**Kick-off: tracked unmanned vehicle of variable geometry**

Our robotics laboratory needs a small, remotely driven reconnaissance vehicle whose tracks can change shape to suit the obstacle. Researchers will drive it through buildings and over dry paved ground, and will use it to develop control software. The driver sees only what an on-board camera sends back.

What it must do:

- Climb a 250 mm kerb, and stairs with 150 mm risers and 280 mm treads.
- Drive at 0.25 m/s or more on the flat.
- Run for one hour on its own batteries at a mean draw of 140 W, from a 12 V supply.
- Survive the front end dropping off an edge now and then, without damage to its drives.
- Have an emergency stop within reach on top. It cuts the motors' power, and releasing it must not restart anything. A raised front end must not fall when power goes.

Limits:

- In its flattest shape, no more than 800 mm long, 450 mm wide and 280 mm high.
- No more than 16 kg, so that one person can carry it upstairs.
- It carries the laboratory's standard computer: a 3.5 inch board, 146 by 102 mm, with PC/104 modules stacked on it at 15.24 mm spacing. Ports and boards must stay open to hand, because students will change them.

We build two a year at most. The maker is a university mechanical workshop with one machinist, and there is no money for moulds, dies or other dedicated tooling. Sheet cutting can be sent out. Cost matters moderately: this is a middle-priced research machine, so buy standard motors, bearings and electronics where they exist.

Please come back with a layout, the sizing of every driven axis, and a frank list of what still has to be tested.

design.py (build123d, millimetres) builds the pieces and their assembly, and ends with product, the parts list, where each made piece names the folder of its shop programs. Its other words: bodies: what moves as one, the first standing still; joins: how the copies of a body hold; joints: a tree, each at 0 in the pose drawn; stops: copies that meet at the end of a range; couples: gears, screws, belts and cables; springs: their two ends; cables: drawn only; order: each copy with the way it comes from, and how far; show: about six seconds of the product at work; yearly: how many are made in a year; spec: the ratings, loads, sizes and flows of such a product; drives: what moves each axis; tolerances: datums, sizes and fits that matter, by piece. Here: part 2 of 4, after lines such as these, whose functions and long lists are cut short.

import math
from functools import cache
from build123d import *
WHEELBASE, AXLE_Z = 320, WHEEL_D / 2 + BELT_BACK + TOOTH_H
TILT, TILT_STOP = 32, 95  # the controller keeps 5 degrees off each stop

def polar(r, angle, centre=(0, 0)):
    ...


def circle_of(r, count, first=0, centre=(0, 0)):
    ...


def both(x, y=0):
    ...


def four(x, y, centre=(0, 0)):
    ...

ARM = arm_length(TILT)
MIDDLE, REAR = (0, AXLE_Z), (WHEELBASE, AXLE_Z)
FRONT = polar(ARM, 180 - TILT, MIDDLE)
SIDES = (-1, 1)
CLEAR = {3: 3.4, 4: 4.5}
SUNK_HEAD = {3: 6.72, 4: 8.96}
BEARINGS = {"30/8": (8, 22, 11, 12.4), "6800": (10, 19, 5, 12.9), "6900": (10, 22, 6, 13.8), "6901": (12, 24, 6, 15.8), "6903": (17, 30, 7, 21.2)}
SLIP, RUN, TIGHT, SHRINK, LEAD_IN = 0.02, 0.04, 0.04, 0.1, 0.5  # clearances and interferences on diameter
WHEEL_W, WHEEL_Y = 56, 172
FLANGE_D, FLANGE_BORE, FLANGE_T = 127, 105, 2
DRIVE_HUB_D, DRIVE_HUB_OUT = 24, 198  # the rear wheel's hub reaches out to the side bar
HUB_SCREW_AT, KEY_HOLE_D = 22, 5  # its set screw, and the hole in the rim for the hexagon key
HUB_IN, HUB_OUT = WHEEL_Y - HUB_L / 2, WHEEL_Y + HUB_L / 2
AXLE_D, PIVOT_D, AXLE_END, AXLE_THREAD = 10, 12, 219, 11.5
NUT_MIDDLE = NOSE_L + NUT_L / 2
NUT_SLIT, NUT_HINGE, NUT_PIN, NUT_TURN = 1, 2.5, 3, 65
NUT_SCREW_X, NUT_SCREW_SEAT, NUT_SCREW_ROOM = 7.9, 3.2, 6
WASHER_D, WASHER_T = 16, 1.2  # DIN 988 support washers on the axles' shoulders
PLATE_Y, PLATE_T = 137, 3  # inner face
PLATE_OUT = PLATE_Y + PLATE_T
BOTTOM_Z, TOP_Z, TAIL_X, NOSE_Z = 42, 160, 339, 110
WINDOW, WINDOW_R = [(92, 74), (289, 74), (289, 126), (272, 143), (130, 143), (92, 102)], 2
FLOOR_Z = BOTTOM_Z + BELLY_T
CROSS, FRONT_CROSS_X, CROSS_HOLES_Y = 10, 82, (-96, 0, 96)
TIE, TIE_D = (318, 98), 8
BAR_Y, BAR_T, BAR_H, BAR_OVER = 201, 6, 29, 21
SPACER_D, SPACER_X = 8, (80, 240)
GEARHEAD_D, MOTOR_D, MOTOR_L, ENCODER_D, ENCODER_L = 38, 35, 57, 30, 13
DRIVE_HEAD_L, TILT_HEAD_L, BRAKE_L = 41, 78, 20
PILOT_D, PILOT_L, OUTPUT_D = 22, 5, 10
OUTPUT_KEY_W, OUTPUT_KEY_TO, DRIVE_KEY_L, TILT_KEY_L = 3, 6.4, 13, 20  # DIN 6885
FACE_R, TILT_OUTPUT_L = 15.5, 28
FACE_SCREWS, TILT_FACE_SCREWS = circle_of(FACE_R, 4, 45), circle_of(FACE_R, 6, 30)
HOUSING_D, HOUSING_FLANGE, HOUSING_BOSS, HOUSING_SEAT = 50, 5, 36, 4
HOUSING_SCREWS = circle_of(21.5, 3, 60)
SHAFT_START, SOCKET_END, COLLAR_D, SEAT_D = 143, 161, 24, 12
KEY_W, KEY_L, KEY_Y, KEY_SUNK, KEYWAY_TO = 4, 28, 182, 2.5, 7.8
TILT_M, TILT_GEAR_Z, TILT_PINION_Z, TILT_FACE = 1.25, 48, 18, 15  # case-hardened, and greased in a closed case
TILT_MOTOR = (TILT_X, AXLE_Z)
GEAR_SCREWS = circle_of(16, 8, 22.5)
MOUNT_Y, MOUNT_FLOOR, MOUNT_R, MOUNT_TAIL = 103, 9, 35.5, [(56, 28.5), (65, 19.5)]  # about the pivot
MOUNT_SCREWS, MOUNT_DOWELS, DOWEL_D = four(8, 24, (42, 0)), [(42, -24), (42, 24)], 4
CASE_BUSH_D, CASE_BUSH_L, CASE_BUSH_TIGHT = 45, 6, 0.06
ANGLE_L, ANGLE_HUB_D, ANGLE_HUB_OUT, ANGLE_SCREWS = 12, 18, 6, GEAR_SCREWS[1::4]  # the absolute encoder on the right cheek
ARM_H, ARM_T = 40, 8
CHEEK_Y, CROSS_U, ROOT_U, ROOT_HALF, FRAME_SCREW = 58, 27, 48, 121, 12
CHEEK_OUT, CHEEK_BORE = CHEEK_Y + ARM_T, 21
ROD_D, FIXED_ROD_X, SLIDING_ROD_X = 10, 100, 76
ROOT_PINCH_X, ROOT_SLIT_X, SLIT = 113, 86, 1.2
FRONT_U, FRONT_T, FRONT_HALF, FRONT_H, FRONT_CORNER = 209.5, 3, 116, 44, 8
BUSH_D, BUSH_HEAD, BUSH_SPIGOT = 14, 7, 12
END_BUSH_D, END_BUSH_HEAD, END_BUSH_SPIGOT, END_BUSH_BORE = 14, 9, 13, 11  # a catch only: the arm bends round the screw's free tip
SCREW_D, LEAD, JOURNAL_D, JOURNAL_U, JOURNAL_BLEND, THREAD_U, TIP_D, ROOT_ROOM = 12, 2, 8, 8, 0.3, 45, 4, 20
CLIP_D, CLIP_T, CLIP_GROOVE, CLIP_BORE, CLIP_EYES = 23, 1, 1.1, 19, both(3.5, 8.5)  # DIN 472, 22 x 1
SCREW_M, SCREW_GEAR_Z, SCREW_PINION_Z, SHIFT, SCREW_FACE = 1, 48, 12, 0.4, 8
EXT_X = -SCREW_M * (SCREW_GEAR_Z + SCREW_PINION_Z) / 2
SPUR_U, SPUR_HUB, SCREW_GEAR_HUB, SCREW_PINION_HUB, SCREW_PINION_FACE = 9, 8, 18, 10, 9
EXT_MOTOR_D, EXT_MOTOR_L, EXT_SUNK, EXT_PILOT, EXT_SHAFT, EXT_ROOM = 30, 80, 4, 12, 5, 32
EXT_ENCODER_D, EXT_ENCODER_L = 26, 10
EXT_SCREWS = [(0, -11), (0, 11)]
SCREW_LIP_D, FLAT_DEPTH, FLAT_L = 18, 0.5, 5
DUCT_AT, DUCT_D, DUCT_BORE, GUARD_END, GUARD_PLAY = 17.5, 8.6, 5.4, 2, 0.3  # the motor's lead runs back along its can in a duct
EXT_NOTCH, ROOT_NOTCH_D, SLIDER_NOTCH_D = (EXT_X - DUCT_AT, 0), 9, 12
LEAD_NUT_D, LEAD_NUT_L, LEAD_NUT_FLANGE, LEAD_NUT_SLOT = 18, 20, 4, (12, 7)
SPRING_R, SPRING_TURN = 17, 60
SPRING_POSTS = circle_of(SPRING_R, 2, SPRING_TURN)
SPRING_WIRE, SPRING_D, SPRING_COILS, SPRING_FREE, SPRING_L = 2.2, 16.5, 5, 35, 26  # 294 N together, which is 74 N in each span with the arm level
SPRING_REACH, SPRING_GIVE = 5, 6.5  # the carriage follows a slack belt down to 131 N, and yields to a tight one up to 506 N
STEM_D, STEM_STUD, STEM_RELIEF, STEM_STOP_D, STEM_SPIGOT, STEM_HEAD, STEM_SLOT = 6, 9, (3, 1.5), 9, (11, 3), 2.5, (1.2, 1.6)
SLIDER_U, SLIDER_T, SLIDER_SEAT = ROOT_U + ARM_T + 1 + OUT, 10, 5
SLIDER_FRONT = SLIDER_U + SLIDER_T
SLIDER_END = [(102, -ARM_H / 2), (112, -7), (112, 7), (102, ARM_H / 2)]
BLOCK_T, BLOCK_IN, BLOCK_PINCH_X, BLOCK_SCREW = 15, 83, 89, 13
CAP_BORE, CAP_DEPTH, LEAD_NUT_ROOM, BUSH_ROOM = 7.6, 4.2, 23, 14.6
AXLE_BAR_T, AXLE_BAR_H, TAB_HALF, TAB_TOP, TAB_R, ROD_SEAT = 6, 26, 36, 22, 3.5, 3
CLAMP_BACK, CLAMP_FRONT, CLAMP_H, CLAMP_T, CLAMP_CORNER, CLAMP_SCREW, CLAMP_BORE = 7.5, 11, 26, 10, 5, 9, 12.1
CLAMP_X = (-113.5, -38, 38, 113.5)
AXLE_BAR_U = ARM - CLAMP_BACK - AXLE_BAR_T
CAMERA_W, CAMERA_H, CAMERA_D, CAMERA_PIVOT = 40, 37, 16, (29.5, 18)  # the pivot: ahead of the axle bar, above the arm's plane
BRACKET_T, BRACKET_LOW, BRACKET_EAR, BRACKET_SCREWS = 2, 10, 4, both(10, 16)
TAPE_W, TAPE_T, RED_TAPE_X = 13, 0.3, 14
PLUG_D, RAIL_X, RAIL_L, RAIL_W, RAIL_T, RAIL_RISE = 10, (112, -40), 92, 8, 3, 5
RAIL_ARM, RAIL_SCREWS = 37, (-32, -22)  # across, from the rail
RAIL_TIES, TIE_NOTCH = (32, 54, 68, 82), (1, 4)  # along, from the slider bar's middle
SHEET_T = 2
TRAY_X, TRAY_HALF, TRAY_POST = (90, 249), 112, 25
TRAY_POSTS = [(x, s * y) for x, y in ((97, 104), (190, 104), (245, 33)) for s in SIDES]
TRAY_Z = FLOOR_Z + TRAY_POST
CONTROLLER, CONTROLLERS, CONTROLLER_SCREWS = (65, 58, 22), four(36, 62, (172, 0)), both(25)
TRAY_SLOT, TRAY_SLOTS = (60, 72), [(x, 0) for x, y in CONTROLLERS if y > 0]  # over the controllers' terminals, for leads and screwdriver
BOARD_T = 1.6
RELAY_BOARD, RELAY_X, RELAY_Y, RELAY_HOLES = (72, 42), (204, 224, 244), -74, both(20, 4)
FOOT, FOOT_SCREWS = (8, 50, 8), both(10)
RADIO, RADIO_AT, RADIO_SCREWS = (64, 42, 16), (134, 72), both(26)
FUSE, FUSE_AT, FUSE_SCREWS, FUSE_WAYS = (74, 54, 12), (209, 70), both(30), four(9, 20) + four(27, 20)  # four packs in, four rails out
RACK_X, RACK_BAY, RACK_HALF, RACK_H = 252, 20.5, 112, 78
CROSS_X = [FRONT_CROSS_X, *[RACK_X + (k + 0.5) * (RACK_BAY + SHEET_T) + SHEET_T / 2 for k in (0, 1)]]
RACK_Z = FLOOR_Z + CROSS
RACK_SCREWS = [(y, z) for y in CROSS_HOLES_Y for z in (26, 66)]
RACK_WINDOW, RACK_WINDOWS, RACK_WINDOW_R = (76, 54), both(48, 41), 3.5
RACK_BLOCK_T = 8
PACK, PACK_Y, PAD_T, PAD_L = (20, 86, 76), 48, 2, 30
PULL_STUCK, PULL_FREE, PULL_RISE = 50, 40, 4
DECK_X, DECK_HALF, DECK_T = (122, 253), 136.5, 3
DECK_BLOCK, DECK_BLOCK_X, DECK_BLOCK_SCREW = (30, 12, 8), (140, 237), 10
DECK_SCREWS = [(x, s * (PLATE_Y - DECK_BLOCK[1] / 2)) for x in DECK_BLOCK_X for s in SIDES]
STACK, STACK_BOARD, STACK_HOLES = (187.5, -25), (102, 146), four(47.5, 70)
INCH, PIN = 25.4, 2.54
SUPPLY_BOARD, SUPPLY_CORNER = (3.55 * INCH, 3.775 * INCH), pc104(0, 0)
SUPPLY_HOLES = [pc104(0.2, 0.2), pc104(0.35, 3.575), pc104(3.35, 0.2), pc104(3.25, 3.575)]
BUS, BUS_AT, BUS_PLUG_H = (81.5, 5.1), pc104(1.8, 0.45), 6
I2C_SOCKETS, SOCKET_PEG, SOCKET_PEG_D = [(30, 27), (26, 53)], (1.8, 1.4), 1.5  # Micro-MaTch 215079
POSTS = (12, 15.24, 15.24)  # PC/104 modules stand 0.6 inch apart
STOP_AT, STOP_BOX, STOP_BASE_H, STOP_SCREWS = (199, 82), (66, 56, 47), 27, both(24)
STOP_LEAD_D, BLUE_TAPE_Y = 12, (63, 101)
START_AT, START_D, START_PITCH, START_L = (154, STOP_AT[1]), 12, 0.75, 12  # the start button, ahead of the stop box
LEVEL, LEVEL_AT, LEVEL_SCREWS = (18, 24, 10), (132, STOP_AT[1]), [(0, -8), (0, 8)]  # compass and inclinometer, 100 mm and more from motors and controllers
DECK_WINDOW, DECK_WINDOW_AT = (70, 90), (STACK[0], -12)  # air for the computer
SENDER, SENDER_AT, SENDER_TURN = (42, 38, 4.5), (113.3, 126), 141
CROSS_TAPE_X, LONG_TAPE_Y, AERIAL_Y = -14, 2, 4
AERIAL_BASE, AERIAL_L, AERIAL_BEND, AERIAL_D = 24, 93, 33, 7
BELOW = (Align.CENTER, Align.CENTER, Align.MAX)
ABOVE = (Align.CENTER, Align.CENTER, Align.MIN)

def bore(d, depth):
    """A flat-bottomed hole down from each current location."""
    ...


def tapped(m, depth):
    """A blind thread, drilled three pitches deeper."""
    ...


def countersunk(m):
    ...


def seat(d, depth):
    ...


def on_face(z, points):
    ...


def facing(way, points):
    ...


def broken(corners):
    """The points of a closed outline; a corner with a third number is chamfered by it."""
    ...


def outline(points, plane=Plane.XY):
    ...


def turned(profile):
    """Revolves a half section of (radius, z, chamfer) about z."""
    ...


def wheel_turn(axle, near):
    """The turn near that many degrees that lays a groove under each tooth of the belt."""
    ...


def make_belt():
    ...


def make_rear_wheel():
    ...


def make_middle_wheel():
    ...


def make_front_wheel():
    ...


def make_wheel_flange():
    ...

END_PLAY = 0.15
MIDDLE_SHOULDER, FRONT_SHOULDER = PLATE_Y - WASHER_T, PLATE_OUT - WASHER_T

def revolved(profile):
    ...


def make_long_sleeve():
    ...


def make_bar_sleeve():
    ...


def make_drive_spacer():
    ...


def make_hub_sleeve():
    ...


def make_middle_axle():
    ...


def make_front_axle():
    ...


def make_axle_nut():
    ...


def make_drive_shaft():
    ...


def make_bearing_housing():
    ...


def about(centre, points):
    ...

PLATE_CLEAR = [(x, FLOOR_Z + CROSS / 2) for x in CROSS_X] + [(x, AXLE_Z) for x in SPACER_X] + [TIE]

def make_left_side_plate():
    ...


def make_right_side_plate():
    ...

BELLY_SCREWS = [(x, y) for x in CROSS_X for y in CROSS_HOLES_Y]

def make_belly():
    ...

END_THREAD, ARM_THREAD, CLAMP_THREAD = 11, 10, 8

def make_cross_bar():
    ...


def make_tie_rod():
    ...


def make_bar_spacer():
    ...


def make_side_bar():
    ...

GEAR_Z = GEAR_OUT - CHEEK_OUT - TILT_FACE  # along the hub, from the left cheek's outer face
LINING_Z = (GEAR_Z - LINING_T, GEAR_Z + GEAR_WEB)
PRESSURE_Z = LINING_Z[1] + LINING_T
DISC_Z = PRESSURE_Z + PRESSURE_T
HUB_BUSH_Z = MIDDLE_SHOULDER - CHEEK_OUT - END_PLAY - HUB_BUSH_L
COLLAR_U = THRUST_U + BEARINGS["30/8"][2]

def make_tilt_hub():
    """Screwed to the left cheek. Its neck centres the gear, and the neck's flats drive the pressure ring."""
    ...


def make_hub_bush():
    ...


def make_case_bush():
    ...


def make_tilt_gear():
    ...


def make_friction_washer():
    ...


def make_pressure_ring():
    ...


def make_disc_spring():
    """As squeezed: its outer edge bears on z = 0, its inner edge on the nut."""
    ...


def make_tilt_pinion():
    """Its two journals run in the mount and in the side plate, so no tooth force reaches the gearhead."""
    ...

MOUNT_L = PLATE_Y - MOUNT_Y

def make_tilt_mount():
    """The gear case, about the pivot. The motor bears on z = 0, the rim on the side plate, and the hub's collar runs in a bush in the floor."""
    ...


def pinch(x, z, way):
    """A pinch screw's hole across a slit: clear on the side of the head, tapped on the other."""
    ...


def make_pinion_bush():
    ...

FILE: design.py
EXT_U = CROSS_U + ARM_T - EXT_SUNK
GUARD_U = EXT_U + EXT_MOTOR_L + GUARD_END


def make_lead_guard():
    """A cap on the extension motor's encoder, and a duct that carries the lead through the slider bar into the root bar."""
    length, cap = GUARD_U - ROOT_U, GUARD_END + EXT_ENCODER_L - 0.5
    with BuildPart() as guard:
        with Locations((DUCT_AT, 0)):
            Cylinder(DUCT_D / 2, length, align=ABOVE)
        with on_face(length, [(0, 0)]):
            bore(EXT_MOTOR_D + GUARD_PLAY, length - cap)
        Cylinder(EXT_MOTOR_D / 2, cap, align=ABOVE)
        chamfer(guard.edges().group_by(Axis.Z)[0], 0.8)
        with BuildSketch(Plane.XY.offset(GUARD_END)):
            Circle((EXT_ENCODER_D + GUARD_PLAY) / 2)
            with Locations((DUCT_AT / 2, 0)):
                SlotCenterToCenter(DUCT_AT, DUCT_BORE)
        extrude(amount=length, mode=Mode.SUBTRACT)
    return guard.part


# ---- Carriage

SLIDER_OUTLINE = SLIDER_END + [(-x, -y) for x, y in SLIDER_END]
BLOCK_SCREWS = four(FIXED_ROD_X, BLOCK_SCREW)
RAIL_HOLES = [(x + across_, ARM_H / 2, SLIDER_T / 2) for x in RAIL_X for across_ in RAIL_SCREWS]


def make_slider_bar():
    with BuildPart() as bar:
        extrude(outline(SLIDER_OUTLINE), SLIDER_T)
        for d, points in ((LEAD_NUT_ROOM, [(0, 0)]), (EXT_ROOM, both(EXT_X)), (SLIDER_NOTCH_D, [EXT_NOTCH]), (BUSH_ROOM, both(FIXED_ROD_X)), (4, SPRING_POSTS)):
            with Locations(points):
                Hole(d / 2)
        with on_face(SLIDER_T, both(SLIDING_ROD_X)):
            seat(ROD_D, SLIDER_SEAT)
        with facing((0, 0, -1), [(x, y, 0) for x, y in both(SLIDING_ROD_X)]):
            countersunk(4)
        with facing((0, 0, -1), [(x, y, 0) for x, y in BLOCK_SCREWS]):
            CounterBoreHole(CLEAR[4] / 2, CAP_BORE / 2, CAP_DEPTH)
        with facing((0, 1, 0), RAIL_HOLES):
            tapped(3, ARM_THREAD)
    return bar.part


SPRING_Z = SPRING_REACH + LEAD_NUT_FLANGE  # from the slider bar's front face
STEM_END = SPRING_Z + SPRING_L + STEM_HEAD
SPRING_POST = [(0, -STEM_STUD), (4 / 2, -STEM_STUD, LEAD_IN), (4 / 2, -STEM_RELIEF[1]), (STEM_RELIEF[0] / 2, -STEM_RELIEF[1]), (STEM_RELIEF[0] / 2, 0), (STEM_D / 2, 0),
               (STEM_D / 2, SPRING_Z + SPRING_GIVE), (STEM_STOP_D / 2, SPRING_Z + SPRING_GIVE), (STEM_STOP_D / 2, SPRING_Z + SPRING_L - STEM_SPIGOT[1]),
               (STEM_SPIGOT[0] / 2, SPRING_Z + SPRING_L - STEM_SPIGOT[1], LEAD_IN), (STEM_SPIGOT[0] / 2, SPRING_Z + SPRING_L), (SPRING_D / 2, SPRING_Z + SPRING_L), (SPRING_D / 2, STEM_END, LEAD_IN), (0, STEM_END)]


@cache
def make_spring_post():
    """A shoulder screw. Its head is the spring's seat, and its step stops the nut before the spring is solid."""
    with BuildPart() as post:
        turned(SPRING_POST)
        with on_face(STEM_END, [(0, 0)]):
            Box(STEM_SLOT[0], SPRING_D, STEM_SLOT[1], align=BELOW, mode=Mode.SUBTRACT)
    return post.part


def make_tension_spring():
    return make_ring(SPRING_D - 2 * SPRING_WIRE, SPRING_D, SPRING_L)


@cache
def make_plug_rail():
    """y runs back along the arm. The cable ties lie in the notches."""
    half, edge = SLIDER_T / 2, RAIL_W / 2
    with BuildPart() as rail:
        with BuildSketch() as shape:
            add(outline([(-RAIL_ARM, -half), (-edge, -half), (-edge, half - RAIL_L), (edge, half - RAIL_L), (edge, half), (-RAIL_ARM, half)]))
            fillet(shape.vertices(), WINDOW_R)
            with Locations([p for along in RAIL_TIES for p in both(edge, -along)]):
                SlotOverall(TIE_NOTCH[1], 2 * TIE_NOTCH[0], rotation=90, mode=Mode.SUBTRACT)
        extrude(amount=RAIL_T)
        with Locations([(x, 0) for x in RAIL_SCREWS]):
            Hole(CLEAR[3] / 2)
    return rail.part


BLOCK_OUTLINE = [(x - FIXED_ROD_X, y) for x, y in [*SLIDER_END, (BLOCK_IN, ARM_H / 2), (BLOCK_IN, -ARM_H / 2)]]


@cache
def make_guide_block():
    """About its rod, +x outward."""
    with BuildPart() as block:
        extrude(outline(BLOCK_OUTLINE), BLOCK_T / 2, both=True)
        Hole(BUSH_D / 2)
        with Locations([(0, s * BLOCK_SCREW) for s in SIDES]):
            Hole(4 / 2)
        Box(FIXED_ROD_X - BLOCK_IN, SLIT, BLOCK_T, align=(Align.MAX, Align.CENTER, Align.CENTER), mode=Mode.SUBTRACT)
        pinch(BLOCK_PINCH_X - FIXED_ROD_X, 0, 1)
        with facing((0, 1, 0), [(BLOCK_PINCH_X - FIXED_ROD_X, ARM_H / 2, 0)]):
            bore(CAP_BORE, 2 * CAP_DEPTH)
    return block.part


CLAMP_SCREWS = [(x, s * CLAMP_SCREW) for x in CLAMP_X for s in SIDES]


def make_axle_bar():
    with BuildPart() as bar:
        with BuildSketch() as shape:
            Rectangle(2 * CLAMP_X[-1] + CLAMP_T, AXLE_BAR_H)
            Rectangle(2 * TAB_HALF, TAB_TOP, align=(Align.CENTER, Align.MIN))
            fillet([v for v in shape.vertices() if abs(abs(v.X) - TAB_HALF) < 0.1 and v.Y < TAB_TOP], TAB_R)
        extrude(amount=AXLE_BAR_T)
        with facing((0, 0, -1), [(x, y, 0) for x, y in CLAMP_SCREWS]):
            countersunk(3)
        with facing((0, 0, -1), [(x, y, 0) for x, y in both(SLIDING_ROD_X)]):
            seat(ROD_D, ROD_SEAT)
        with on_face(AXLE_BAR_T, both(SLIDING_ROD_X)):
            countersunk(4)
        with Locations(BRACKET_SCREWS):
            Hole(3 / 2)
    return bar.part


CLAMP_OUTLINE = broken([(-CLAMP_BACK, -CLAMP_H / 2), (CLAMP_FRONT, -CLAMP_H / 2, CLAMP_CORNER), (CLAMP_FRONT, CLAMP_H / 2, CLAMP_CORNER), (-CLAMP_BACK, CLAMP_H / 2)])


@cache
def make_axle_block():
    """About the axle, +x forward."""
    with BuildPart() as block:
        extrude(outline(CLAMP_OUTLINE), CLAMP_T / 2, both=True)
        with on_face(CLAMP_T / 2, [(0, 0)]):
            seat(CLAMP_BORE, CLAMP_T)
        with facing((-1, 0, 0), [(-CLAMP_BACK, s * CLAMP_SCREW, 0) for s in SIDES]):
            tapped(3, CLAMP_THREAD)
        with facing((1, 0, 0), [(CLAMP_FRONT, 0, 0)]):
            bore(4, CLAMP_FRONT)
    return block.part


BRACKET_HALF = CAMERA_W / 2 + BRACKET_T


def make_camera_bracket():
    """A U of sheet on the axle bar's tab; its ears rise along z to the camera's pivot."""
    reach, height = CAMERA_PIVOT
    with BuildPart() as bracket:
        with BuildSketch(Plane.XZ) as section_:
            Rectangle(2 * BRACKET_HALF, reach + BRACKET_EAR, align=(Align.CENTER, Align.MIN))
            fillet(section_.vertices().group_by(Axis.Y)[0], 2 * BRACKET_T)
            with Locations((0, BRACKET_T + reach)):
                RectangleRounded(CAMERA_W, 2 * reach, BRACKET_T, mode=Mode.SUBTRACT)
        extrude(amount=TAB_TOP, both=True)
        with BuildSketch(Plane.YZ):
            with BuildLine():
                Polyline((TAB_TOP, reach), (TAB_TOP, 0), (BRACKET_LOW, 0), (BRACKET_LOW, 2 * BRACKET_EAR), (height - BRACKET_EAR, reach))
                ThreePointArc((height - BRACKET_EAR, reach), (height, reach + BRACKET_EAR), (TAB_TOP, reach))
            make_face()
            with Locations((height, reach)):
                Circle(CLEAR[3] / 2, mode=Mode.SUBTRACT)
        extrude(amount=BRACKET_HALF, both=True, mode=Mode.INTERSECT)
        with on_face(BRACKET_T, BRACKET_SCREWS):
            bore(CLEAR[3], BRACKET_T)
    return bracket.part


# ---- Tray, rack and deck

FOOT_HOLES = [(x - FOOT[0] / 2, RELAY_Y + y) for x in RELAY_X for y, _ in FOOT_SCREWS]
MODULE_HOLES = about(RADIO_AT, RADIO_SCREWS) + about(FUSE_AT, FUSE_SCREWS)
TRAY_HOLES = TRAY_POSTS + FOOT_HOLES + MODULE_HOLES


def make_tray():
    with BuildPart() as tray:
        with BuildSketch():
            with Locations((sum(TRAY_X) / 2, 0)):
                RectangleRounded(TRAY_X[1] - TRAY_X[0], 2 * TRAY_HALF, WINDOW_R)
            with Locations(TRAY_SLOTS):
                RectangleRounded(*TRAY_SLOT, 6, mode=Mode.SUBTRACT)
        extrude(amount=SHEET_T)
        with Locations(TRAY_HOLES):
            Hole(CLEAR[3] / 2)
    return tray.part


@cache
def make_board_foot():
    """x along the board's edge; the board bears on its +y face."""
    with BuildPart() as foot:
        Box(FOOT[1], FOOT[0], FOOT[2], align=ABOVE)
        with Locations(FOOT_SCREWS):
            Hole(3 / 2)
        with facing((0, 1, 0), [(x, FOOT[0] / 2, z) for x, z in RELAY_HOLES]):
            bore(3, FOOT[0])
    return foot.part


@cache
def make_relay_board():
    with BuildPart() as board:
        Box(*RELAY_BOARD, BOARD_T, align=(Align.CENTER, Align.MIN, Align.MIN))
        with Locations(RELAY_HOLES):
            Hole(3.2 / 2)
    return board.part


@cache
def make_rack_plate():
    with BuildPart() as plate:
        with BuildSketch():
            RectangleRounded(2 * RACK_HALF, RACK_H, 1, align=(Align.CENTER, Align.MIN))
            with Locations(RACK_WINDOWS):
                RectangleRounded(*RACK_WINDOW, RACK_WINDOW_R, mode=Mode.SUBTRACT)
        extrude(amount=SHEET_T)
        with Locations(RACK_SCREWS):
            Hole(CLEAR[3] / 2)
    return plate.part


RACK_BLOCK_HOLES = [(z, 0) for y, z in RACK_SCREWS if y == 0]


@cache
def make_rack_block():
    """x upward from its foot, z across the bay."""
    with BuildPart() as block:
        Box(RACK_H, RACK_BLOCK_T, RACK_BAY, align=(Align.MIN, Align.CENTER, Align.MIN))
        with Locations(RACK_BLOCK_HOLES):
            Hole(CLEAR[3] / 2)
        with facing((-1, 0, 0), [(0, 0, RACK_BAY / 2)]):
            tapped(4, END_THREAD)
    return block.part


DECK_HOLES = DECK_SCREWS + about(STACK, STACK_HOLES) + about(STOP_AT, STOP_SCREWS) + about(LEVEL_AT, LEVEL_SCREWS)


def make_deck():
    with BuildPart() as deck:
        with BuildSketch():
            with Locations((sum(DECK_X) / 2, 0)):
                RectangleRounded(DECK_X[1] - DECK_X[0], 2 * DECK_HALF, WINDOW_R)
            with Locations(STOP_AT):
                Circle(STOP_LEAD_D / 2, mode=Mode.SUBTRACT)  # the stop button's lead
            with Locations(START_AT):
                Circle(START_D / 2 + 0.1, mode=Mode.SUBTRACT)
            with Locations(DECK_WINDOW_AT):
                RectangleRounded(*DECK_WINDOW, 6, mode=Mode.SUBTRACT)
        extrude(amount=DECK_T)
        with Locations(DECK_HOLES):
            Hole(CLEAR[3] / 2)
    return deck.part


@cache
def make_deck_block():
    with BuildPart() as block:
        Box(*DECK_BLOCK)
        Hole(3 / 2)
        with facing((0, 1, 0), [(s * DECK_BLOCK_SCREW, DECK_BLOCK[1] / 2, 0) for s in SIDES]):
            bore(3, DECK_BLOCK[1])
    return block.part


def make_interface_board():
    with BuildPart() as board:
        Box(*STACK_BOARD, BOARD_T, align=ABOVE)
        with Locations(STACK_HOLES + SUPPLY_HOLES[1:]):
            Hole(3.2 / 2)
        with Locations(about(SOCKET_PEG, I2C_SOCKETS)):
            Hole(SOCKET_PEG_D / 2)
    return board.part


# ---- Bought: screws, bearings, spacers

def socket(across, top, depth):
    with BuildSketch(Plane.XY.offset(top)) as key:
        RegularPolygon(across / 2, 6, major_radius=False)
    extrude(key.sketch, -depth, mode=Mode.SUBTRACT)


def shank(m, length):
    return [(0, -length), (m / 2, -length, 0.12 * m)]


@cache
def make_cap_screw(m, length):
    """ISO 4762"""
    head = {3: 5.5, 4: 7}[m]
    with BuildPart() as screw:
        turned([*shank(m, length), (m / 2, 0), (head / 2, 0), (head / 2, m, 0.1 * m), (0, m)])
        socket({3: 2.5, 4: 3}[m], m, 0.55 * m)
    return screw.part


@cache
def make_button_screw(m, length):
    """ISO 7380"""
    with BuildPart() as screw:
        turned([*shank(m, length), (m / 2, 0), (0.95 * m, 0), (0.95 * m, 0.08 * m), (0.86 * m, 0.22 * m), (0.42 * m, 0.55 * m), (0, 0.55 * m)])
        socket({3: 2, 4: 2.5}[m], 0.55 * m, 0.33 * m)
    return screw.part


@cache
def make_sunk_screw(m, length):
    """ISO 10642"""
    with BuildPart() as screw:
        turned([*shank(m, length), (m / 2, (m - SUNK_HEAD[m]) / 2), (SUNK_HEAD[m] / 2, 0), (0, 0)])
        socket({3: 2, 4: 2.5}[m], 0, 0.44 * m)
    return screw.part


@cache
def make_set_screw(m, length):
    """ISO 4026"""
    with BuildPart() as screw:
        turned([*shank(m, length), (m / 2, 0), (0, 0)])
        socket(m / 2, 0, 0.39 * length)
    return screw.part


@cache
def make_nut(m, height=0.8):
    """ISO 4032, or half as high as its thread is wide, ISO 4035"""
    with BuildPart() as nut:
        with BuildSketch():
            RegularPolygon({3: 5.5, 4: 7, 8: 13}[m] / 2, 6, major_radius=False)
            Circle(m / 2, mode=Mode.SUBTRACT)
        extrude(amount=height * m)
    return nut.part


@cache
def make_ring(bore_d, outside, width):
    return revolved([(bore_d / 2, 0), (outside / 2, 0), (outside / 2, width), (bore_d / 2, width)])


def make_inner_ring(name):
    bore_d, _, width, shoulder = BEARINGS[name]
    return make_ring(bore_d, shoulder, width)


def make_screw_inner_ring():
    """Its bore's corners clear the blend on the screw's journal."""
    bore_d, _, width, shoulder = BEARINGS["30/8"]
    return revolved([(bore_d / 2, 0, JOURNAL_BLEND), (shoulder / 2, 0), (shoulder / 2, width), (bore_d / 2, width, JOURNAL_BLEND)])


def make_outer_ring(name):
    _, outside, width, shoulder = BEARINGS[name]
    return make_ring(shoulder + 0.2, outside, width)


def make_circlip():
    with BuildPart() as clip:
        with BuildSketch():
            Circle(CLIP_D / 2)
            Circle(CLIP_BORE / 2, mode=Mode.SUBTRACT)
            Rectangle(2 * CLIP_EYES[1][0], CLIP_D, align=(Align.CENTER, Align.MIN), mode=Mode.SUBTRACT)
            with Locations(CLIP_EYES):
                Circle(1.8)
                Circle(1, mode=Mode.SUBTRACT)
        extrude(amount=CLIP_T)
    return clip.part


@cache
def make_dowel():
    return revolved([(0, 0), (DOWEL_D / 2, 0, 0.4), (DOWEL_D / 2, 12, 0.4), (0, 12)])


@cache
def make_key():
    with BuildPart() as key:
        with BuildSketch():
            SlotOverall(KEY_L, KEY_W)
        extrude(amount=KEY_W)
    return key.part


POST_THREAD, POST_STUD = 7, 6


@cache
def make_post(length, stud):
    """An M3 hexagon spacer from z = 0, with a stud under it or a thread in both ends."""
    with BuildPart() as post:
        with BuildSketch():
            RegularPolygon(5 / 2, 6, major_radius=False)
        extrude(amount=length)
        with on_face(length, [(0, 0)]):
            bore(3, POST_THREAD if stud else length)
        if stud:
            Cylinder(3 / 2, POST_STUD, align=BELOW)
    return post.part


# ---- Bought: motors. The mounting face is z = 0 and the shaft points to +z.

FACE_THREAD = 8
CARRIER_D, CARRIER_T, CARRIER_Z = 16, 3, -12  # the planet carrier, behind the output bearing


def make_gearhead(length, screws):
    with BuildPart() as head:
        turned([(0, -length), (GEARHEAD_D / 2, -length, LEAD_IN), (GEARHEAD_D / 2, 0, LEAD_IN), ((PILOT_D - SLIP) / 2, 0), ((PILOT_D - SLIP) / 2, PILOT_L, LEAD_IN), (0, PILOT_L)])
        with on_face(PILOT_L, [(0, 0)]):
            bore(OUTPUT_D + 0.1, PILOT_L - CARRIER_Z)
        with on_face(CARRIER_Z + 0.1, [(0, 0)]):
            bore(CARRIER_D + 0.2, CARRIER_T + 0.2)
        with on_face(0, screws):
            bore(3, FACE_THREAD)
    return head.part


@cache
def make_drive_gearhead():
    return make_gearhead(DRIVE_HEAD_L, FACE_SCREWS)


def make_tilt_gearhead():
    return make_gearhead(TILT_HEAD_L, TILT_FACE_SCREWS)

@cache
def make_motor(head, tail):
    """The can behind a gearhead, with its encoder and, in a longer tail, its brake."""
    back = -head - MOTOR_L
    return revolved([(0, back - tail), (ENCODER_D / 2, back - tail, 1.5), (ENCODER_D / 2, back), (MOTOR_D / 2, back, 1), (MOTOR_D / 2, -head), (0, -head)])


def keyed_output(length, key_start, key_length):
    with BuildPart() as shaft:
        r = (OUTPUT_D - SLIP) / 2
        turned([(0, CARRIER_Z - CARRIER_T), (CARRIER_D / 2, CARRIER_Z - CARRIER_T), (CARRIER_D / 2, CARRIER_Z), (r, CARRIER_Z), (r, length, 0.3), (0, length)])
        with Locations((0, 0, key_start)):
            Box(OUTPUT_KEY_TO - 0.2, OUTPUT_KEY_W - SLIP, key_length, align=(Align.MIN, Align.CENTER, Align.MIN))
    return shaft.part


@cache
def make_drive_output():
    return keyed_output(SOCKET_END - PLATE_Y - 1, SHAFT_START - PLATE_Y + 0.5, DRIVE_KEY_L)


def make_tilt_output():
    return keyed_output(TILT_OUTPUT_L, TILT_OUTPUT_L - TILT_KEY_L - 1, TILT_KEY_L)


def make_tilt_encoder():
    """Its case, which lies on the cheek at z = 0."""
    with BuildPart() as case:
        turned([(ANGLE_HUB_D / 2 + 0.1, 0), (ARM_H / 2, 0), (ARM_H / 2, -ANGLE_L, 1), (ANGLE_HUB_D / 2 + 0.1, -ANGLE_L)])
        with Locations(ANGLE_SCREWS):
            bore(4, ARM_THREAD)
    return case.part


ANGLE_SET_SCREW = -ANGLE_L - ANGLE_HUB_OUT / 2


def make_tilt_encoder_hub():
    """Locked to the axle, its nose keeps the cheek bearing's inner ring from the inside."""
    end, nose, ring = -ANGLE_L - ANGLE_HUB_OUT, ARM_T - BEARINGS["6901"][2] - END_PLAY, BEARINGS["6901"][3]
    with BuildPart() as hub:
        turned([(PIVOT_D / 2, nose, LEAD_IN), (ring / 2, nose), (ring / 2, -0.5), (ANGLE_HUB_D / 2, -0.5), (ANGLE_HUB_D / 2, end, 0.3), (PIVOT_D / 2, end)])
        with facing((1, 0, 0), [(ANGLE_HUB_D / 2, 0, ANGLE_SET_SCREW)]):
            bore(3, ANGLE_HUB_D / 2)
    return hub.part


def make_extension_motor():
    can = EXT_ENCODER_L - EXT_MOTOR_L
    with BuildPart() as motor:
        turned([(0, -EXT_MOTOR_L), (EXT_ENCODER_D / 2, -EXT_MOTOR_L, 1), (EXT_ENCODER_D / 2, can), (EXT_MOTOR_D / 2, can, 1), (EXT_MOTOR_D / 2, 0, LEAD_IN),
                ((EXT_PILOT - SLIP) / 2, 0), ((EXT_PILOT - SLIP) / 2, 2, 0.3), (0, 2)])
        with on_face(2, [(0, 0)]):
            bore(EXT_SHAFT + 0.1, 20)
        with on_face(0, EXT_SCREWS):
            bore(3, FACE_THREAD)
    return motor.part


def make_extension_output():
    length = EXT_U - SPUR_U
    with BuildPart() as shaft:
        turned([(0, -18), ((EXT_SHAFT - SLIP) / 2, -18), ((EXT_SHAFT - SLIP) / 2, length, 0.3), (0, length)])
        with Locations((EXT_SHAFT / 2, 0, length)):
            Box(2 * FLAT_DEPTH, EXT_SHAFT, SPUR_HUB, align=BELOW, mode=Mode.SUBTRACT)
    return shaft.part


def make_lead_screw():
    """z is u. It stands free from its one bearing, so the arm bends without it; the gear's set screw sits in a closed flat."""
    r, end, tip = (JOURNAL_D - SLIP) / 2, FRONT_U - END_BUSH_HEAD - 1, FRONT_U + FRONT_T - 0.5
    crests = [THREAD_U + LEAD * k for k in range(int((end - THREAD_U) / LEAD))]
    thread = [p for z in crests for p in ((SCREW_D / 2, z), (SCREW_D / 2 - 1.25, z + 0.35), (SCREW_D / 2 - 1.25, z + 0.95), (SCREW_D / 2, z + 1.3))]
    with BuildPart() as screw:
        turned([(0, JOURNAL_U), (r, JOURNAL_U, 0.3), (r, COLLAR_U), (SCREW_D / 2, COLLAR_U), *thread, (SCREW_D / 2, end), (TIP_D / 2, end), (TIP_D / 2, tip, 0.3), (0, tip)])
        fillet(screw.edges().filter_by(GeomType.CIRCLE).filter_by_position(Axis.Z, COLLAR_U - 0.1, COLLAR_U + 0.1).sort_by(SortBy.RADIUS)[0], JOURNAL_BLEND)
        with Locations((JOURNAL_D / 2, 0, SPUR_U + SPUR_HUB / 2)):
            Box(2 * FLAT_DEPTH, JOURNAL_D, FLAT_L, mode=Mode.SUBTRACT)
    return screw.part


def make_lead_nut():
    """The flange stands on z = 0. Its slots take the torque, and let it float in the plane in which the arm bends."""
    with BuildPart() as nut:
        with on_face(LEAD_NUT_FLANGE, [(0, 0)]):
            Cylinder(LEAD_NUT_D / 2, LEAD_NUT_L, align=BELOW)
        with BuildSketch():
            SlotCenterToCenter(2 * SPRING_R, LEAD_NUT_D + 1, rotation=SPRING_TURN)
            with Locations(SPRING_POSTS):
                SlotOverall(*LEAD_NUT_SLOT, rotation=90, mode=Mode.SUBTRACT)
        extrude(amount=LEAD_NUT_FLANGE)
        Hole(SCREW_D / 2 + 0.05)
    return nut.part


HOME_L = 26


def make_home_sensor():
    return revolved([(0, -HOME_L), (4, -HOME_L, 0.5), (4, 0, 0.5), (0, 0)])


# ---- Bought: electrics

def blocks(*boxes):
    """Boxes given by two opposite corners, as one part."""
    with BuildPart() as part:
        for low, high in boxes:
            with Locations(low):
                Box(*(b - a for a, b in zip(low, high)), align=Align.MIN)
    return part.part


@cache
def make_controller():
    with BuildPart() as case:
        Box(*CONTROLLER, align=ABOVE)
        fillet(case.edges().filter_by(Axis.Z), 2)
        with Locations((0, CONTROLLER[1] / 2, 3)):
            Box(CONTROLLER[0] - 10, 16, 11, align=ABOVE)  # screw terminals
        with facing((0, 0, -1), [(x, y, 0) for x, y in CONTROLLER_SCREWS]):
            bore(3, FACE_THREAD)
    return case.part


def module(size, screws):
    with BuildPart() as case:
        Box(*size, align=ABOVE)
        fillet(case.edges().filter_by(Axis.Z), 2)
        with facing((0, 0, -1), [(x, y, 0) for x, y in screws]):
            bore(3, FACE_THREAD)
    return case.part


def make_data_radio():
    return module(RADIO, RADIO_SCREWS)


def make_attitude_sensor():
    return module(LEVEL, LEVEL_SCREWS)


def make_fuse_block():
    with BuildPart() as block:
        add(module(FUSE, FUSE_SCREWS))
        with on_face(FUSE[2], [(x, y / 2.5) for x, y in FUSE_WAYS]):
            Box(4, 11, 9, align=ABOVE)  # mini blade fuses
    return block.part


def make_start_button():
    """Its bezel stands on z = 0."""
    return revolved([(0, -20), (5, -20), (5, -START_L), (START_D / 2, -START_L), (START_D / 2, 0), (7.5, 0), (7.5, 2.5, 0.8), (4.5, 2.5), (4.5, 4, 0.5), (0, 4)])


def make_panel_nut():
    with BuildPart() as nut:
        with BuildSketch():
            RegularPolygon(14 / 2, 6, major_radius=False)
            Circle(START_D / 2, mode=Mode.SUBTRACT)
        extrude(amount=2)
    return nut.part


@cache
def make_pack():
    with BuildPart() as pack:
        Box(*PACK, align=ABOVE)
        fillet(pack.edges().filter_by(Axis.Z), 3)
    return pack.part


@cache
def make_pack_pad():
    return blocks(((-CROSS / 2, -PAD_L / 2, 0), (CROSS / 2, PAD_L / 2, PAD_T)))


def make_computer_board():
    with BuildPart() as board:
        Box(*STACK_BOARD, BOARD_T, align=ABOVE)
        with Locations(STACK_HOLES):
            Hole(3.2 / 2)
    return board.part


def make_computer_chips():
    """Bus socket, heat sink and the strip that joins them, on the board's top."""
    with BuildPart() as chips:
        with Locations(BUS_AT):
            Box(*BUS, POSTS[1] - 2.5, align=ABOVE)
        with Locations((BUS_AT[0], BUS_AT[1] - BUS[1] / 2)):
            with GridLocations(PIN, 0, 32, 1):
                Box(1, 1, 4, align=ABOVE, mode=Mode.SUBTRACT)
        with Locations((-12, -24)):
            Box(50, 78, 2, align=ABOVE)
            with GridLocations(6, 0, 8, 1):
                Box(2, 50, 10, align=ABOVE)
    return chips.part


@cache
def make_computer_pins():
    with BuildPart() as pins:
        Box(20.5, 3, 2, align=ABOVE)
        with GridLocations(PIN, 0, 8, 1):
            Box(0.9, 0.9, 8, align=ABOVE)
    return pins.part


def make_d_sub(pins):
    """A DE shell, its mouth toward +x: nine pins, or fifteen sockets."""
    with BuildPart() as port:
        Box(8, 30.8, 11, align=(Align.MAX, Align.CENTER, Align.MIN))
        with BuildSketch(Plane.YZ) as shell:
            with Locations((0, 5.5)):
                Trapezoid(18, 8.4, 80, rotation=180)
            fillet(shell.vertices(), 2)
        extrude(amount=6)
        rows, step = (((5, 1.4), (4, -1.4)), 2.77) if pins else (((5, 2), (5, 0), (5, -2)), 2.29)
        with BuildSketch(Plane.YZ.offset(6)):
            if pins:
                with Locations((0, 5.5)):
                    RectangleRounded(14, 6, 2)
            with Locations([(step * (k - (count - 1) / 2), 5.5 + z) for count, z in rows for k in range(count)]):
                Circle(0.5, mode=Mode.SUBTRACT if pins else Mode.ADD)
        extrude(amount=-5, mode=Mode.SUBTRACT)
        with facing((1, 0, 0), [(4.5, s * 12.5, 5.5) for s in SIDES]):
            Cylinder(2.4, 4.5, align=BELOW)
            bore(2.3, 4)
    return port.part


def make_card_slot():
    """Under the board, its mouth toward +x."""
    with BuildPart() as slot:
        Box(30, 28, 6, align=(Align.MAX, Align.CENTER, Align.MAX))
        with Locations((0, 0, -3)):
            Box(8, 22, 3, mode=Mode.SUBTRACT)
    return slot.part


def make_port_row():
    """Network, keyboard and twin USB sockets, their mouths toward +x."""
    with BuildPart() as ports:
        Box(18, 47, 13.5, align=(Align.MAX, Align.MIN, Align.MIN))
        with Locations((0, 8, 7)):
            Box(24, 11.7, 9, mode=Mode.SUBTRACT)
        with facing((1, 0, 0), [(0, 23.5, 7)]):
            bore(10, 8)
        with Locations((0, 39, 3.5), (0, 39, 10)):
            Box(20, 12.5, 5.1, mode=Mode.SUBTRACT)
    return ports.part


def make_supply_board():
    with BuildPart() as board:
        with Locations(SUPPLY_CORNER):
            Box(*SUPPLY_BOARD, BOARD_T, align=Align.MIN)
        with Locations(SUPPLY_HOLES):
            Hole(3.2 / 2)
    return board.part


def make_converter():
    """The half-brick converter with the bus socket beside it."""
    with BuildPart() as brick:
        with Locations(BUS_AT):
            Box(*BUS, 11, align=ABOVE)
        with Locations((-7, -40.5)):
            Box(68, 42, 12.7, align=ABOVE)
        with Locations((*BUS_AT, 11)):
            with GridLocations(PIN, PIN, 32, 2):
                Box(1.1, 1.1, 3, mode=Mode.SUBTRACT)
    return brick.part


def make_bus_plug():
    """The supply's PC/104 pins in their shroud, down to the interface board's socket."""
    with BuildPart() as plug:
        with Locations(BUS_AT):
            Box(*BUS, BUS_PLUG_H, align=BELOW)
    return plug.part


@cache
def make_capacitor(d, height):
    return revolved([(0, 0), (d / 2, 0), (d / 2, height, 0.6), (0, height)])


def make_supply_terminal():
    with BuildPart() as terminal:
        Box(24, 8, 19, align=ABOVE)
        with on_face(19, [(0, 0)]):
            Box(7, 4, 6, mode=Mode.SUBTRACT)
    return terminal.part


def make_supply_inlet():
    return blocks(((-14, -5, 0), (8, 5, 10)), ((-14, -4, 10), (0, 4, 14)))


@cache
def make_plug():
    """A mated two-pole plug and socket along z, with its latch."""
    return blocks(((-4, -6.5, -13), (4, 6.5, 2)), ((-3.2, -5.5, 2), (3.2, 5.5, 13)), ((3.2, -2, -4), (6, 2, 8)))


def make_terminal_strip():
    with BuildPart() as strip:
        Box(6, 16, 30)
        with Locations([(3, 0, z) for z in (-12, -4, 4, 12)]):
            Box(12, 17, 6)
    return strip.part


def make_stop_base():
    with BuildPart() as base:
        Box(*STOP_BOX[:2], STOP_BASE_H, align=ABOVE)
        fillet(base.edges().filter_by(Axis.Z), 3)
        with facing((0, 0, -1), [(x, y, 0) for x, y in STOP_SCREWS]):
            bore(3, FACE_THREAD)
    return base.part


def make_stop_lid():
    with BuildPart() as lid:
        Box(*STOP_BOX[:2], STOP_BOX[2] - STOP_BASE_H, align=ABOVE)
        fillet(lid.edges().filter_by(Axis.Z), 3)
        chamfer(lid.edges().group_by(Axis.Z)[-1], 1)
    return lid.part


def make_stop_collar():
    return revolved([(0, 0), (14.5, 0), (14.5, 2.6), (13.8, 2.6), (13.8, 3.2), (14.5, 3.2), (14.5, 6, 0.5), (0, 6)])


def make_stop_button():
    """A 40 mm mushroom head with a serrated rim."""
    with BuildPart() as button:
        with BuildSketch(Plane.XZ):
            with BuildLine():
                Polyline((0, 23), (0, 0), (14.5, 0), (15, 15), (20, 16), (20, 18))
                ThreePointArc((20, 18), (19, 20.5), (16.5, 22))
                ThreePointArc((16.5, 22), (8.3, 22.7), (0, 23))
            make_face()
        revolve(axis=Axis.Z)
        with on_face(17.8, circle_of(20.1, 48, 3.75)):
            bore(1.2, 3)
    return button.part


def band(path, closed=False):
    """Tape along a path in the XY plane, lying on its right-hand side."""
    with BuildPart() as tape:
        with BuildSketch():
            normals = [math.degrees(math.atan2(b[1] - a[1], b[0] - a[0])) - 90 for a, b in zip(path, path[1:] + path[:1] * closed)]
            pairs = list(zip(normals[-1:] + normals, normals)) if closed else list(zip(normals[:1] + normals, normals + normals[-1:]))
            outer = [polar(TAPE_T / math.cos(math.radians(half := ((b - a + 180) % 360 - 180) / 2)), a + half, p) for p, (a, b) in zip(path, pairs)]
            add(outline(outer if closed else outer + path[::-1]))
            if closed:
                add(outline(path), mode=Mode.SUBTRACT)
        extrude(amount=TAPE_W / 2, both=True)
    return tape.part


@cache
def make_blue_tape():
    half, top = STOP_BOX[0] / 2, STOP_BOX[2]
    return band([(half + 20.5, 0), (half + 17, 0), (half, top), (-half, top), (-half - 24, 0), (-half - 36, 0)])


@cache
def make_pull_tab():
    """Stuck down a pack's outer end; its free end lies on top, and tips the pack off its pad when pulled."""
    return band([(0, -PULL_STUCK), (0, 0), (-PULL_FREE, PULL_RISE)])


def make_camera():
    """About its pivot, x across, the lens toward +z."""
    with BuildPart() as camera:
        Box(CAMERA_W, CAMERA_H, CAMERA_D)
        fillet(camera.edges().filter_by(Axis.Z), 2)
        with BuildSketch(Plane.XY.offset(-3)):  # the seam of its case
            Rectangle(CAMERA_W, CAMERA_H)
            RectangleRounded(CAMERA_W - 1, CAMERA_H - 1, 1.5, mode=Mode.SUBTRACT)
        extrude(amount=-0.6, mode=Mode.SUBTRACT)
        with Locations((0, 3, -CAMERA_D / 2)):
            Box(CAMERA_W - 8, 22, 8, align=BELOW)
        with Locations((0, 0, CAMERA_D / 2)):
            Cylinder(7, 12, align=ABOVE)  # M12 lens
        with on_face(CAMERA_D / 2 + 12, [(0, 0)]):
            bore(10, 1.5)
        for s in SIDES:
            with facing((s, 0, 0), [(s * CAMERA_W / 2, 0, 0)]):
                bore(3, 6)
            with facing((s, 0, 0), [(s * (CAMERA_W / 2 - 4), 3, -CAMERA_D / 2 - 4)]):
                bore(4, 1.5)  # sunk screws of its back
    return camera.part


@cache
def make_red_tape():
    """Round the camera, the axle bar and the axle: x is u from the bar's front face, y the height over the arm's plane."""
    def corner(along, up):
        return polar(up, 90 - TILT, polar(along, -TILT, CAMERA_PIVOT))

    front, top = CAMERA_D / 2, CAMERA_H / 2
    return band([(-AXLE_BAR_T, -AXLE_BAR_H / 2), (0, -AXLE_BAR_H / 2), corner(front, -top), corner(front, top), corner(-front, top), (-1, 40), (-AXLE_BAR_T, TAB_TOP)], closed=True)


def make_transmitter():
    with BuildPart() as case:
        Box(*SENDER, align=ABOVE)
        fillet(case.edges().filter_by(Axis.X), 1)
    return case.part


def make_cross_tape():
    half, top = SENDER[1] / 2, SENDER[2]
    return band([(half, 0), (half, top), (-half, top), (-half, 0)])


def make_long_tape():
    """Along the transmitter, and over the tape across it."""
    half, top, step = SENDER[0] / 2, SENDER[2], CROSS_TAPE_X + TAPE_W / 2
    return band([(half, top), (step + 3, top), (step, top + TAPE_T), (-half, top + TAPE_T), (-half, 0)])


def make_aerial_socket():
    return revolved([(0, 0), (2.9, 0), (2.9, 6), (0, 6)])


def make_aerial():
    """A hinged whip; z leaves the socket, and the whip bends toward +x."""
    with BuildPart() as aerial:
        Cylinder(AERIAL_D / 2, AERIAL_BASE - 8, align=ABOVE)
        with Locations((0, 0, AERIAL_BASE - 8)):
            Sphere(AERIAL_D / 2 + 0.3)
        with BuildSketch(Plane((0, 0, AERIAL_BASE - 8), x_dir=(0, 1, 0), z_dir=Vector(0, 0, 1).rotate(Axis.Y, AERIAL_BEND))):
            Circle(AERIAL_D / 2 - 0.2)
        extrude(amount=AERIAL_L)
        fillet(aerial.edges().sort_by(Axis.Z)[-1], 3)
        for s in SIDES:
            with facing((0, s, 0), [(0, s * (AERIAL_D / 2 + 0.3), AERIAL_BASE - 8)]):
                bore(1.5, 1)  # the ends of the hinge pin
    return aerial.part


# ---- Places

def outward(side, axle, y, turn=0):
    """z points out of that side of the vehicle, y from the middle plane; x is turned up from the rear by turn."""
    x, z = polar(1, turn)
    return Plane((axle[0], side * y, axle[1]), x_dir=(x, 0, z), z_dir=(0, side, 0)).location


def upright(points, z):
    return [Location((x, y, z)) for x, y in points]


OVER = Rot(180, 0, 0)
FORWARD = Vector(-math.cos(math.radians(TILT)), 0, math.sin(math.radians(TILT)))
UPWARD = Vector(math.sin(math.radians(TILT)), 0, math.cos(math.radians(TILT)))
PIVOT = Plane((0, 0, AXLE_Z), x_dir=(0, -1, 0), z_dir=FORWARD).location


def on_arm(u, x=0, y=0):
    return PIVOT * Pos(x, y, u)


def along_arm(u, points):
    return [on_arm(u, x, y) for x, y in points]


def radial(r, z):
    """For a set screw on +x."""
    return Location((r, 0, z), (0, 90, 0))


def mesh_turn(wheel_turn_, wheel_teeth, pinion_teeth, toward):
    """The pinion's turn that puts a gap round the wheel's tooth; toward: from the wheel to the pinion."""
    return toward + 180 + 180 / pinion_teeth - (wheel_turn_ - toward) * wheel_teeth / pinion_teeth


TURN = {(s, axle): wheel_turn(axle, near) for axle, turns in ((REAR, (228, 244)), (MIDDLE, (340, 340)), (FRONT, (190, 94))) for s, near in zip(SIDES, turns)}
SHAFTS = [outward(s, REAR, 0, TURN[s, REAR]) for s in SIDES]
DRIVES = [outward(s, REAR, PLATE_Y) for s in SIDES]
TILT_DRIVE = outward(-1, TILT_MOTOR, MOUNT_Y)
TILT_SHAFT = outward(-1, TILT_MOTOR, MOUNT_Y, mesh_turn(180 - TILT, TILT_GEAR_Z, TILT_PINION_Z, 0))
CHEEKS = [outward(s, MIDDLE, CHEEK_Y, 180 - TILT) for s in SIDES]
ANGLE_HUB = outward(1, MIDDLE, CHEEK_Y, 90)
NUTS = [outward(s, axle, y, NUT_TURN) for axle, y in ((MIDDLE, BAR_Y + BAR_T), (FRONT, HUB_OUT + HUB_IN - PLATE_OUT), (REAR, BAR_Y + BEARINGS["6800"][2])) for s in SIDES]
LEAD_SCREW = PIVOT * Rot(0, 0, 90)
SCREW_PINION_AT = on_arm(SPUR_U, EXT_X) * Rot(0, 0, mesh_turn(90, SCREW_GEAR_Z, SCREW_PINION_Z, 180) - 4 * 360 / SCREW_PINION_Z)
EXT_MOTOR = on_arm(EXT_U, EXT_X) * Rot(0, 180, 0)
BLOCKS = [on_arm(SLIDER_FRONT + BLOCK_T / 2, -s * FIXED_ROD_X) * Rot(0, 90 + 90 * s, 0) for s in SIDES]
CLAMPS = [on_arm(ARM, x) * Rot(0, -90, 0) for x in CLAMP_X]
BAR_FRONT = AXLE_BAR_U + AXLE_BAR_T
CAMERA = on_arm(BAR_FRONT + CAMERA_PIVOT[0], 0, CAMERA_PIVOT[1]) * Rot(TILT, 0, 0)
IDLERS = [(s, axle) for axle in (MIDDLE, FRONT) for s in SIDES]
WHEEL_BEARINGS = [outward(s, axle, y) for s, axle in IDLERS for y in (HUB_IN, HUB_OUT - BEARINGS["6900"][2])]
TILT_HUB_AT = CHEEKS[0] * Pos(0, 0, ARM_T)
RAILS = [on_arm(SLIDER_U + SLIDER_T / 2, x, ARM_H / 2 + RAIL_RISE) * Rot(-90, 0, 0) for x in RAIL_X]
CHEEK_BEARING = outward(1, MIDDLE, CHEEK_OUT - BEARINGS["6901"][2])
TRAY_TOP, PACK_TOP = TRAY_Z + SHEET_T, RACK_Z + PAD_T + PACK[2]
RELAY_BOARDS = [Plane((x + BOARD_T, RELAY_Y, TRAY_TOP), x_dir=(0, -1, 0), z_dir=(-1, 0, 0)).location for x in RELAY_X]
RACK_PLATES = [Plane((RACK_X + k * (RACK_BAY + SHEET_T), 0, RACK_Z), x_dir=(0, 1, 0), z_dir=(1, 0, 0)).location for k in range(3)]
SENDER_PLACE = outward(-1, SENDER_AT, PLATE_OUT, SENDER_TURN)
AERIAL_PLACE = SENDER_PLACE * Location((SENDER[0] / 2, AERIAL_Y, 2), (0, 90, 0))
PLUGS = [Location((309, -42, 119), (0, 0, 0)), Location((316, 38, 137), (62, 0, 0)), Location((326, 22, 128), (90, 0, 0)), Location((308, 1, 127), (0, 0, 0))]
STRIP_X, STRIP_Y = TIE[0] + TIE_D / 2 + 3, 8
STRIP = Location((STRIP_X, STRIP_Y, TIE[1] + 4))
CAMERA_LEAD = ("carriage", BAR_FRONT + 14, 0, 30)


def stack(z, x=0, y=0):
    return Location((STACK[0] + x, STACK[1] + y, z))


if __name__ == "__main__":
    assembly = Compound(children=[
        # Chassis
        outward(-1, (0, 0), PLATE_Y) * make_left_side_plate(),  # Left side plate-1
        outward(1, (0, 0), PLATE_Y) * make_right_side_plate(),  # Right side plate-1
        Location((0, 0, BOTTOM_Z)) * make_belly(),  # Belly-1
        *[Location((x, 0, FLOOR_Z + CROSS / 2), (0, 0, 90)) * make_cross_bar() for x in CROSS_X],  # Cross bar
        outward(1, TIE, -PLATE_Y) * make_tie_rod(),  # Tie rod-1
        *[outward(s, p, PLATE_OUT) * make_button_screw(4, 12) for s in SIDES for p in (*PLATE_CLEAR[:3], TIE)],  # Frame screw, thread lock
        *[p * OVER * make_button_screw(4, 16) for p in upright(BELLY_SCREWS[:3], BOTTOM_Z)],  # Belly bolt
        *[p * OVER * make_button_screw(4, 20) for p in upright(BELLY_SCREWS[3:], BOTTOM_Z)],  # Belly screw
        *[p * make_nut(4) for p in upright(BELLY_SCREWS[:3], RACK_Z)],  # Belly nut
        *[outward(s, (x, AXLE_Z), PLATE_OUT) * make_bar_spacer() for s in SIDES for x in SPACER_X],  # Bar spacer
        *[outward(s, (x, AXLE_Z), PLATE_Y) * OVER * make_button_screw(4, 12) for s in SIDES for x in SPACER_X],  # Spacer screw, thread lock
        *[outward(s, MIDDLE, BAR_Y) * make_side_bar() for s in SIDES],  # Side bar
        *[outward(s, (x, AXLE_Z), BAR_Y + BAR_T - CAP_DEPTH) * make_cap_screw(4, 10) for s in SIDES for x in SPACER_X],  # Side bar screw
        # Belts, wheels and axles
        *[outward(-1, (0, 0), -s * WHEEL_Y) * make_belt() for s in SIDES],  # Track belt
        *[outward(s, REAR, WHEEL_Y, TURN[s, REAR]) * make_rear_wheel() for s in SIDES],  # Rear wheel
        *[outward(s, MIDDLE, WHEEL_Y, TURN[s, MIDDLE]) * make_middle_wheel() for s in SIDES],  # Middle wheel
        *[outward(s, FRONT, WHEEL_Y, TURN[s, FRONT]) * make_front_wheel() for s in SIDES],  # Front wheel
        *[outward(s, axle, y) * make_wheel_flange() for axle in (MIDDLE, FRONT, REAR) for s in SIDES for y in (WHEEL_Y - WHEEL_W / 2, WHEEL_Y + WHEEL_W / 2 - FLANGE_T)],  # Wheel flange
        *[p * make_outer_ring("6900") for p in WHEEL_BEARINGS],  # Wheel bearing outer ring
        *[p * make_inner_ring("6900") for p in WHEEL_BEARINGS],  # Wheel bearing inner ring
        *[outward(s, axle, HUB_IN + BEARINGS["6900"][2]) * make_hub_sleeve() for s, axle in IDLERS],  # Hub sleeve
        *[outward(s, axle, y) * make_long_sleeve() for axle, y in ((MIDDLE, PLATE_OUT), (FRONT, PLATE_OUT), (FRONT, HUB_OUT)) for s in SIDES],  # Long sleeve
        *[outward(s, MIDDLE, HUB_OUT) * make_bar_sleeve() for s in SIDES],  # Bar sleeve
        *[outward(s, REAR, DRIVE_HUB_OUT) * make_drive_spacer() for s in SIDES],  # Drive spacer
        *[outward(s, axle, y) * make_ring(AXLE_D + 0.1, WASHER_D, WASHER_T) for axle, y in ((MIDDLE, MIDDLE_SHOULDER), (FRONT, FRONT_SHOULDER)) for s in SIDES],  # Axle washer
        *[p * make_axle_nut() for p in NUTS],  # Axle nut, thread lock
        *[p * Location((NUT_SCREW_X, NUT_SCREW_SEAT, NUT_MIDDLE), (-90, 0, 0)) * make_cap_screw(3, 8) for p in NUTS],  # Nut pinch screw
        outward(1, MIDDLE, 0) * make_middle_axle(),  # Middle axle-1
        outward(1, FRONT, 0) * make_front_axle(),  # Front axle-1
        # Track drives
        *[p * make_drive_gearhead() for p in DRIVES],  # Drive gearhead
        *[p * make_motor(DRIVE_HEAD_L, ENCODER_L + BRAKE_L) for p in DRIVES],  # Drive motor
        *[p * Pos(0, 0, PLATE_Y) * make_drive_output() for p in SHAFTS],  # Drive output
        *[p * Pos(x, y, PLATE_T) * make_sunk_screw(3, 8) for p in DRIVES for x, y in FACE_SCREWS],  # Gearhead screw
        *[p * Pos(0, 0, PLATE_T) * make_bearing_housing() for p in DRIVES],  # Bearing housing
        *[p * Pos(x, y, PLATE_T + HOUSING_FLANGE) * make_cap_screw(3, 8) for p in DRIVES for x, y in HOUSING_SCREWS],  # Housing screw
        *[p * Pos(0, 0, PLATE_OUT + HOUSING_SEAT) * make_outer_ring("6903") for p in SHAFTS],  # Drive bearing outer ring
        *[p * Pos(0, 0, PLATE_OUT + HOUSING_SEAT) * make_inner_ring("6903") for p in SHAFTS],  # Drive bearing inner ring
        *[p * make_drive_shaft() for p in SHAFTS],  # Drive shaft
        *[p * radial(SEAT_D / 2 - KEY_SUNK, KEY_Y) * make_key() for p in SHAFTS],  # Wheel key
        *[p * radial(SEAT_D / 2 - KEY_SUNK + KEY_W + 5, WHEEL_Y + HUB_SCREW_AT) * make_set_screw(4, 5) for p in SHAFTS],  # Wheel set screw, thread lock
        *[p * Pos(0, 0, BAR_Y) * make_outer_ring("6800") for p in SHAFTS],  # Bar bearing outer ring
        *[p * Pos(0, 0, BAR_Y) * make_inner_ring("6800") for p in SHAFTS],  # Bar bearing inner ring
        # Tilt drive
        outward(-1, MIDDLE, MOUNT_Y) * make_tilt_mount(),  # Tilt mount-1
        outward(-1, MIDDLE, MOUNT_Y + MOUNT_FLOOR - CASE_BUSH_L) * make_case_bush(),  # Case bush-1
        TILT_DRIVE * make_tilt_gearhead(),  # Tilt gearhead-1
        TILT_DRIVE * make_motor(TILT_HEAD_L, ENCODER_L + BRAKE_L),  # Tilt motor-1
        TILT_SHAFT * make_tilt_output(),  # Tilt output-1
        *[TILT_DRIVE * Pos(x, y, MOUNT_FLOOR) * make_sunk_screw(3, 16) for x, y in TILT_FACE_SCREWS],  # Tilt gearhead screw
        TILT_SHAFT * Pos(0, 0, (MOUNT_FLOOR + MOUNT_L) / 2) * make_tilt_pinion(),  # Tilt pinion-1
        *[TILT_DRIVE * p * make_pinion_bush() for p in (Pos(0, 0, MOUNT_FLOOR) * OVER, Pos(0, 0, MOUNT_L))],  # Pinion bush
        *[outward(-1, p, PLATE_OUT) * make_button_screw(4, 12) for p in about(MIDDLE, MOUNT_SCREWS)],  # Mount screw, thread lock
        *[outward(-1, p, PLATE_OUT - 12) * make_dowel() for p in about(MIDDLE, MOUNT_DOWELS)],  # Mount dowel
        TILT_HUB_AT * make_tilt_hub(),  # Tilt hub-1
        *[CHEEKS[0] * Pos(x, y) * OVER * make_cap_screw(4, 16) for x, y in GEAR_SCREWS],  # Gear screw, thread lock
        TILT_HUB_AT * Pos(0, 0, HUB_BUSH_Z) * make_hub_bush(),  # Hub bush-1
        TILT_HUB_AT * Pos(0, 0, GEAR_Z) * make_tilt_gear(),  # Tilt gear-1
        *[TILT_HUB_AT * Pos(0, 0, z) * make_friction_washer() for z in LINING_Z],  # Friction washer
        TILT_HUB_AT * Pos(0, 0, PRESSURE_Z) * make_pressure_ring(),  # Pressure ring-1
        TILT_HUB_AT * Pos(0, 0, DISC_Z) * make_disc_spring(),  # Clutch disc spring-1
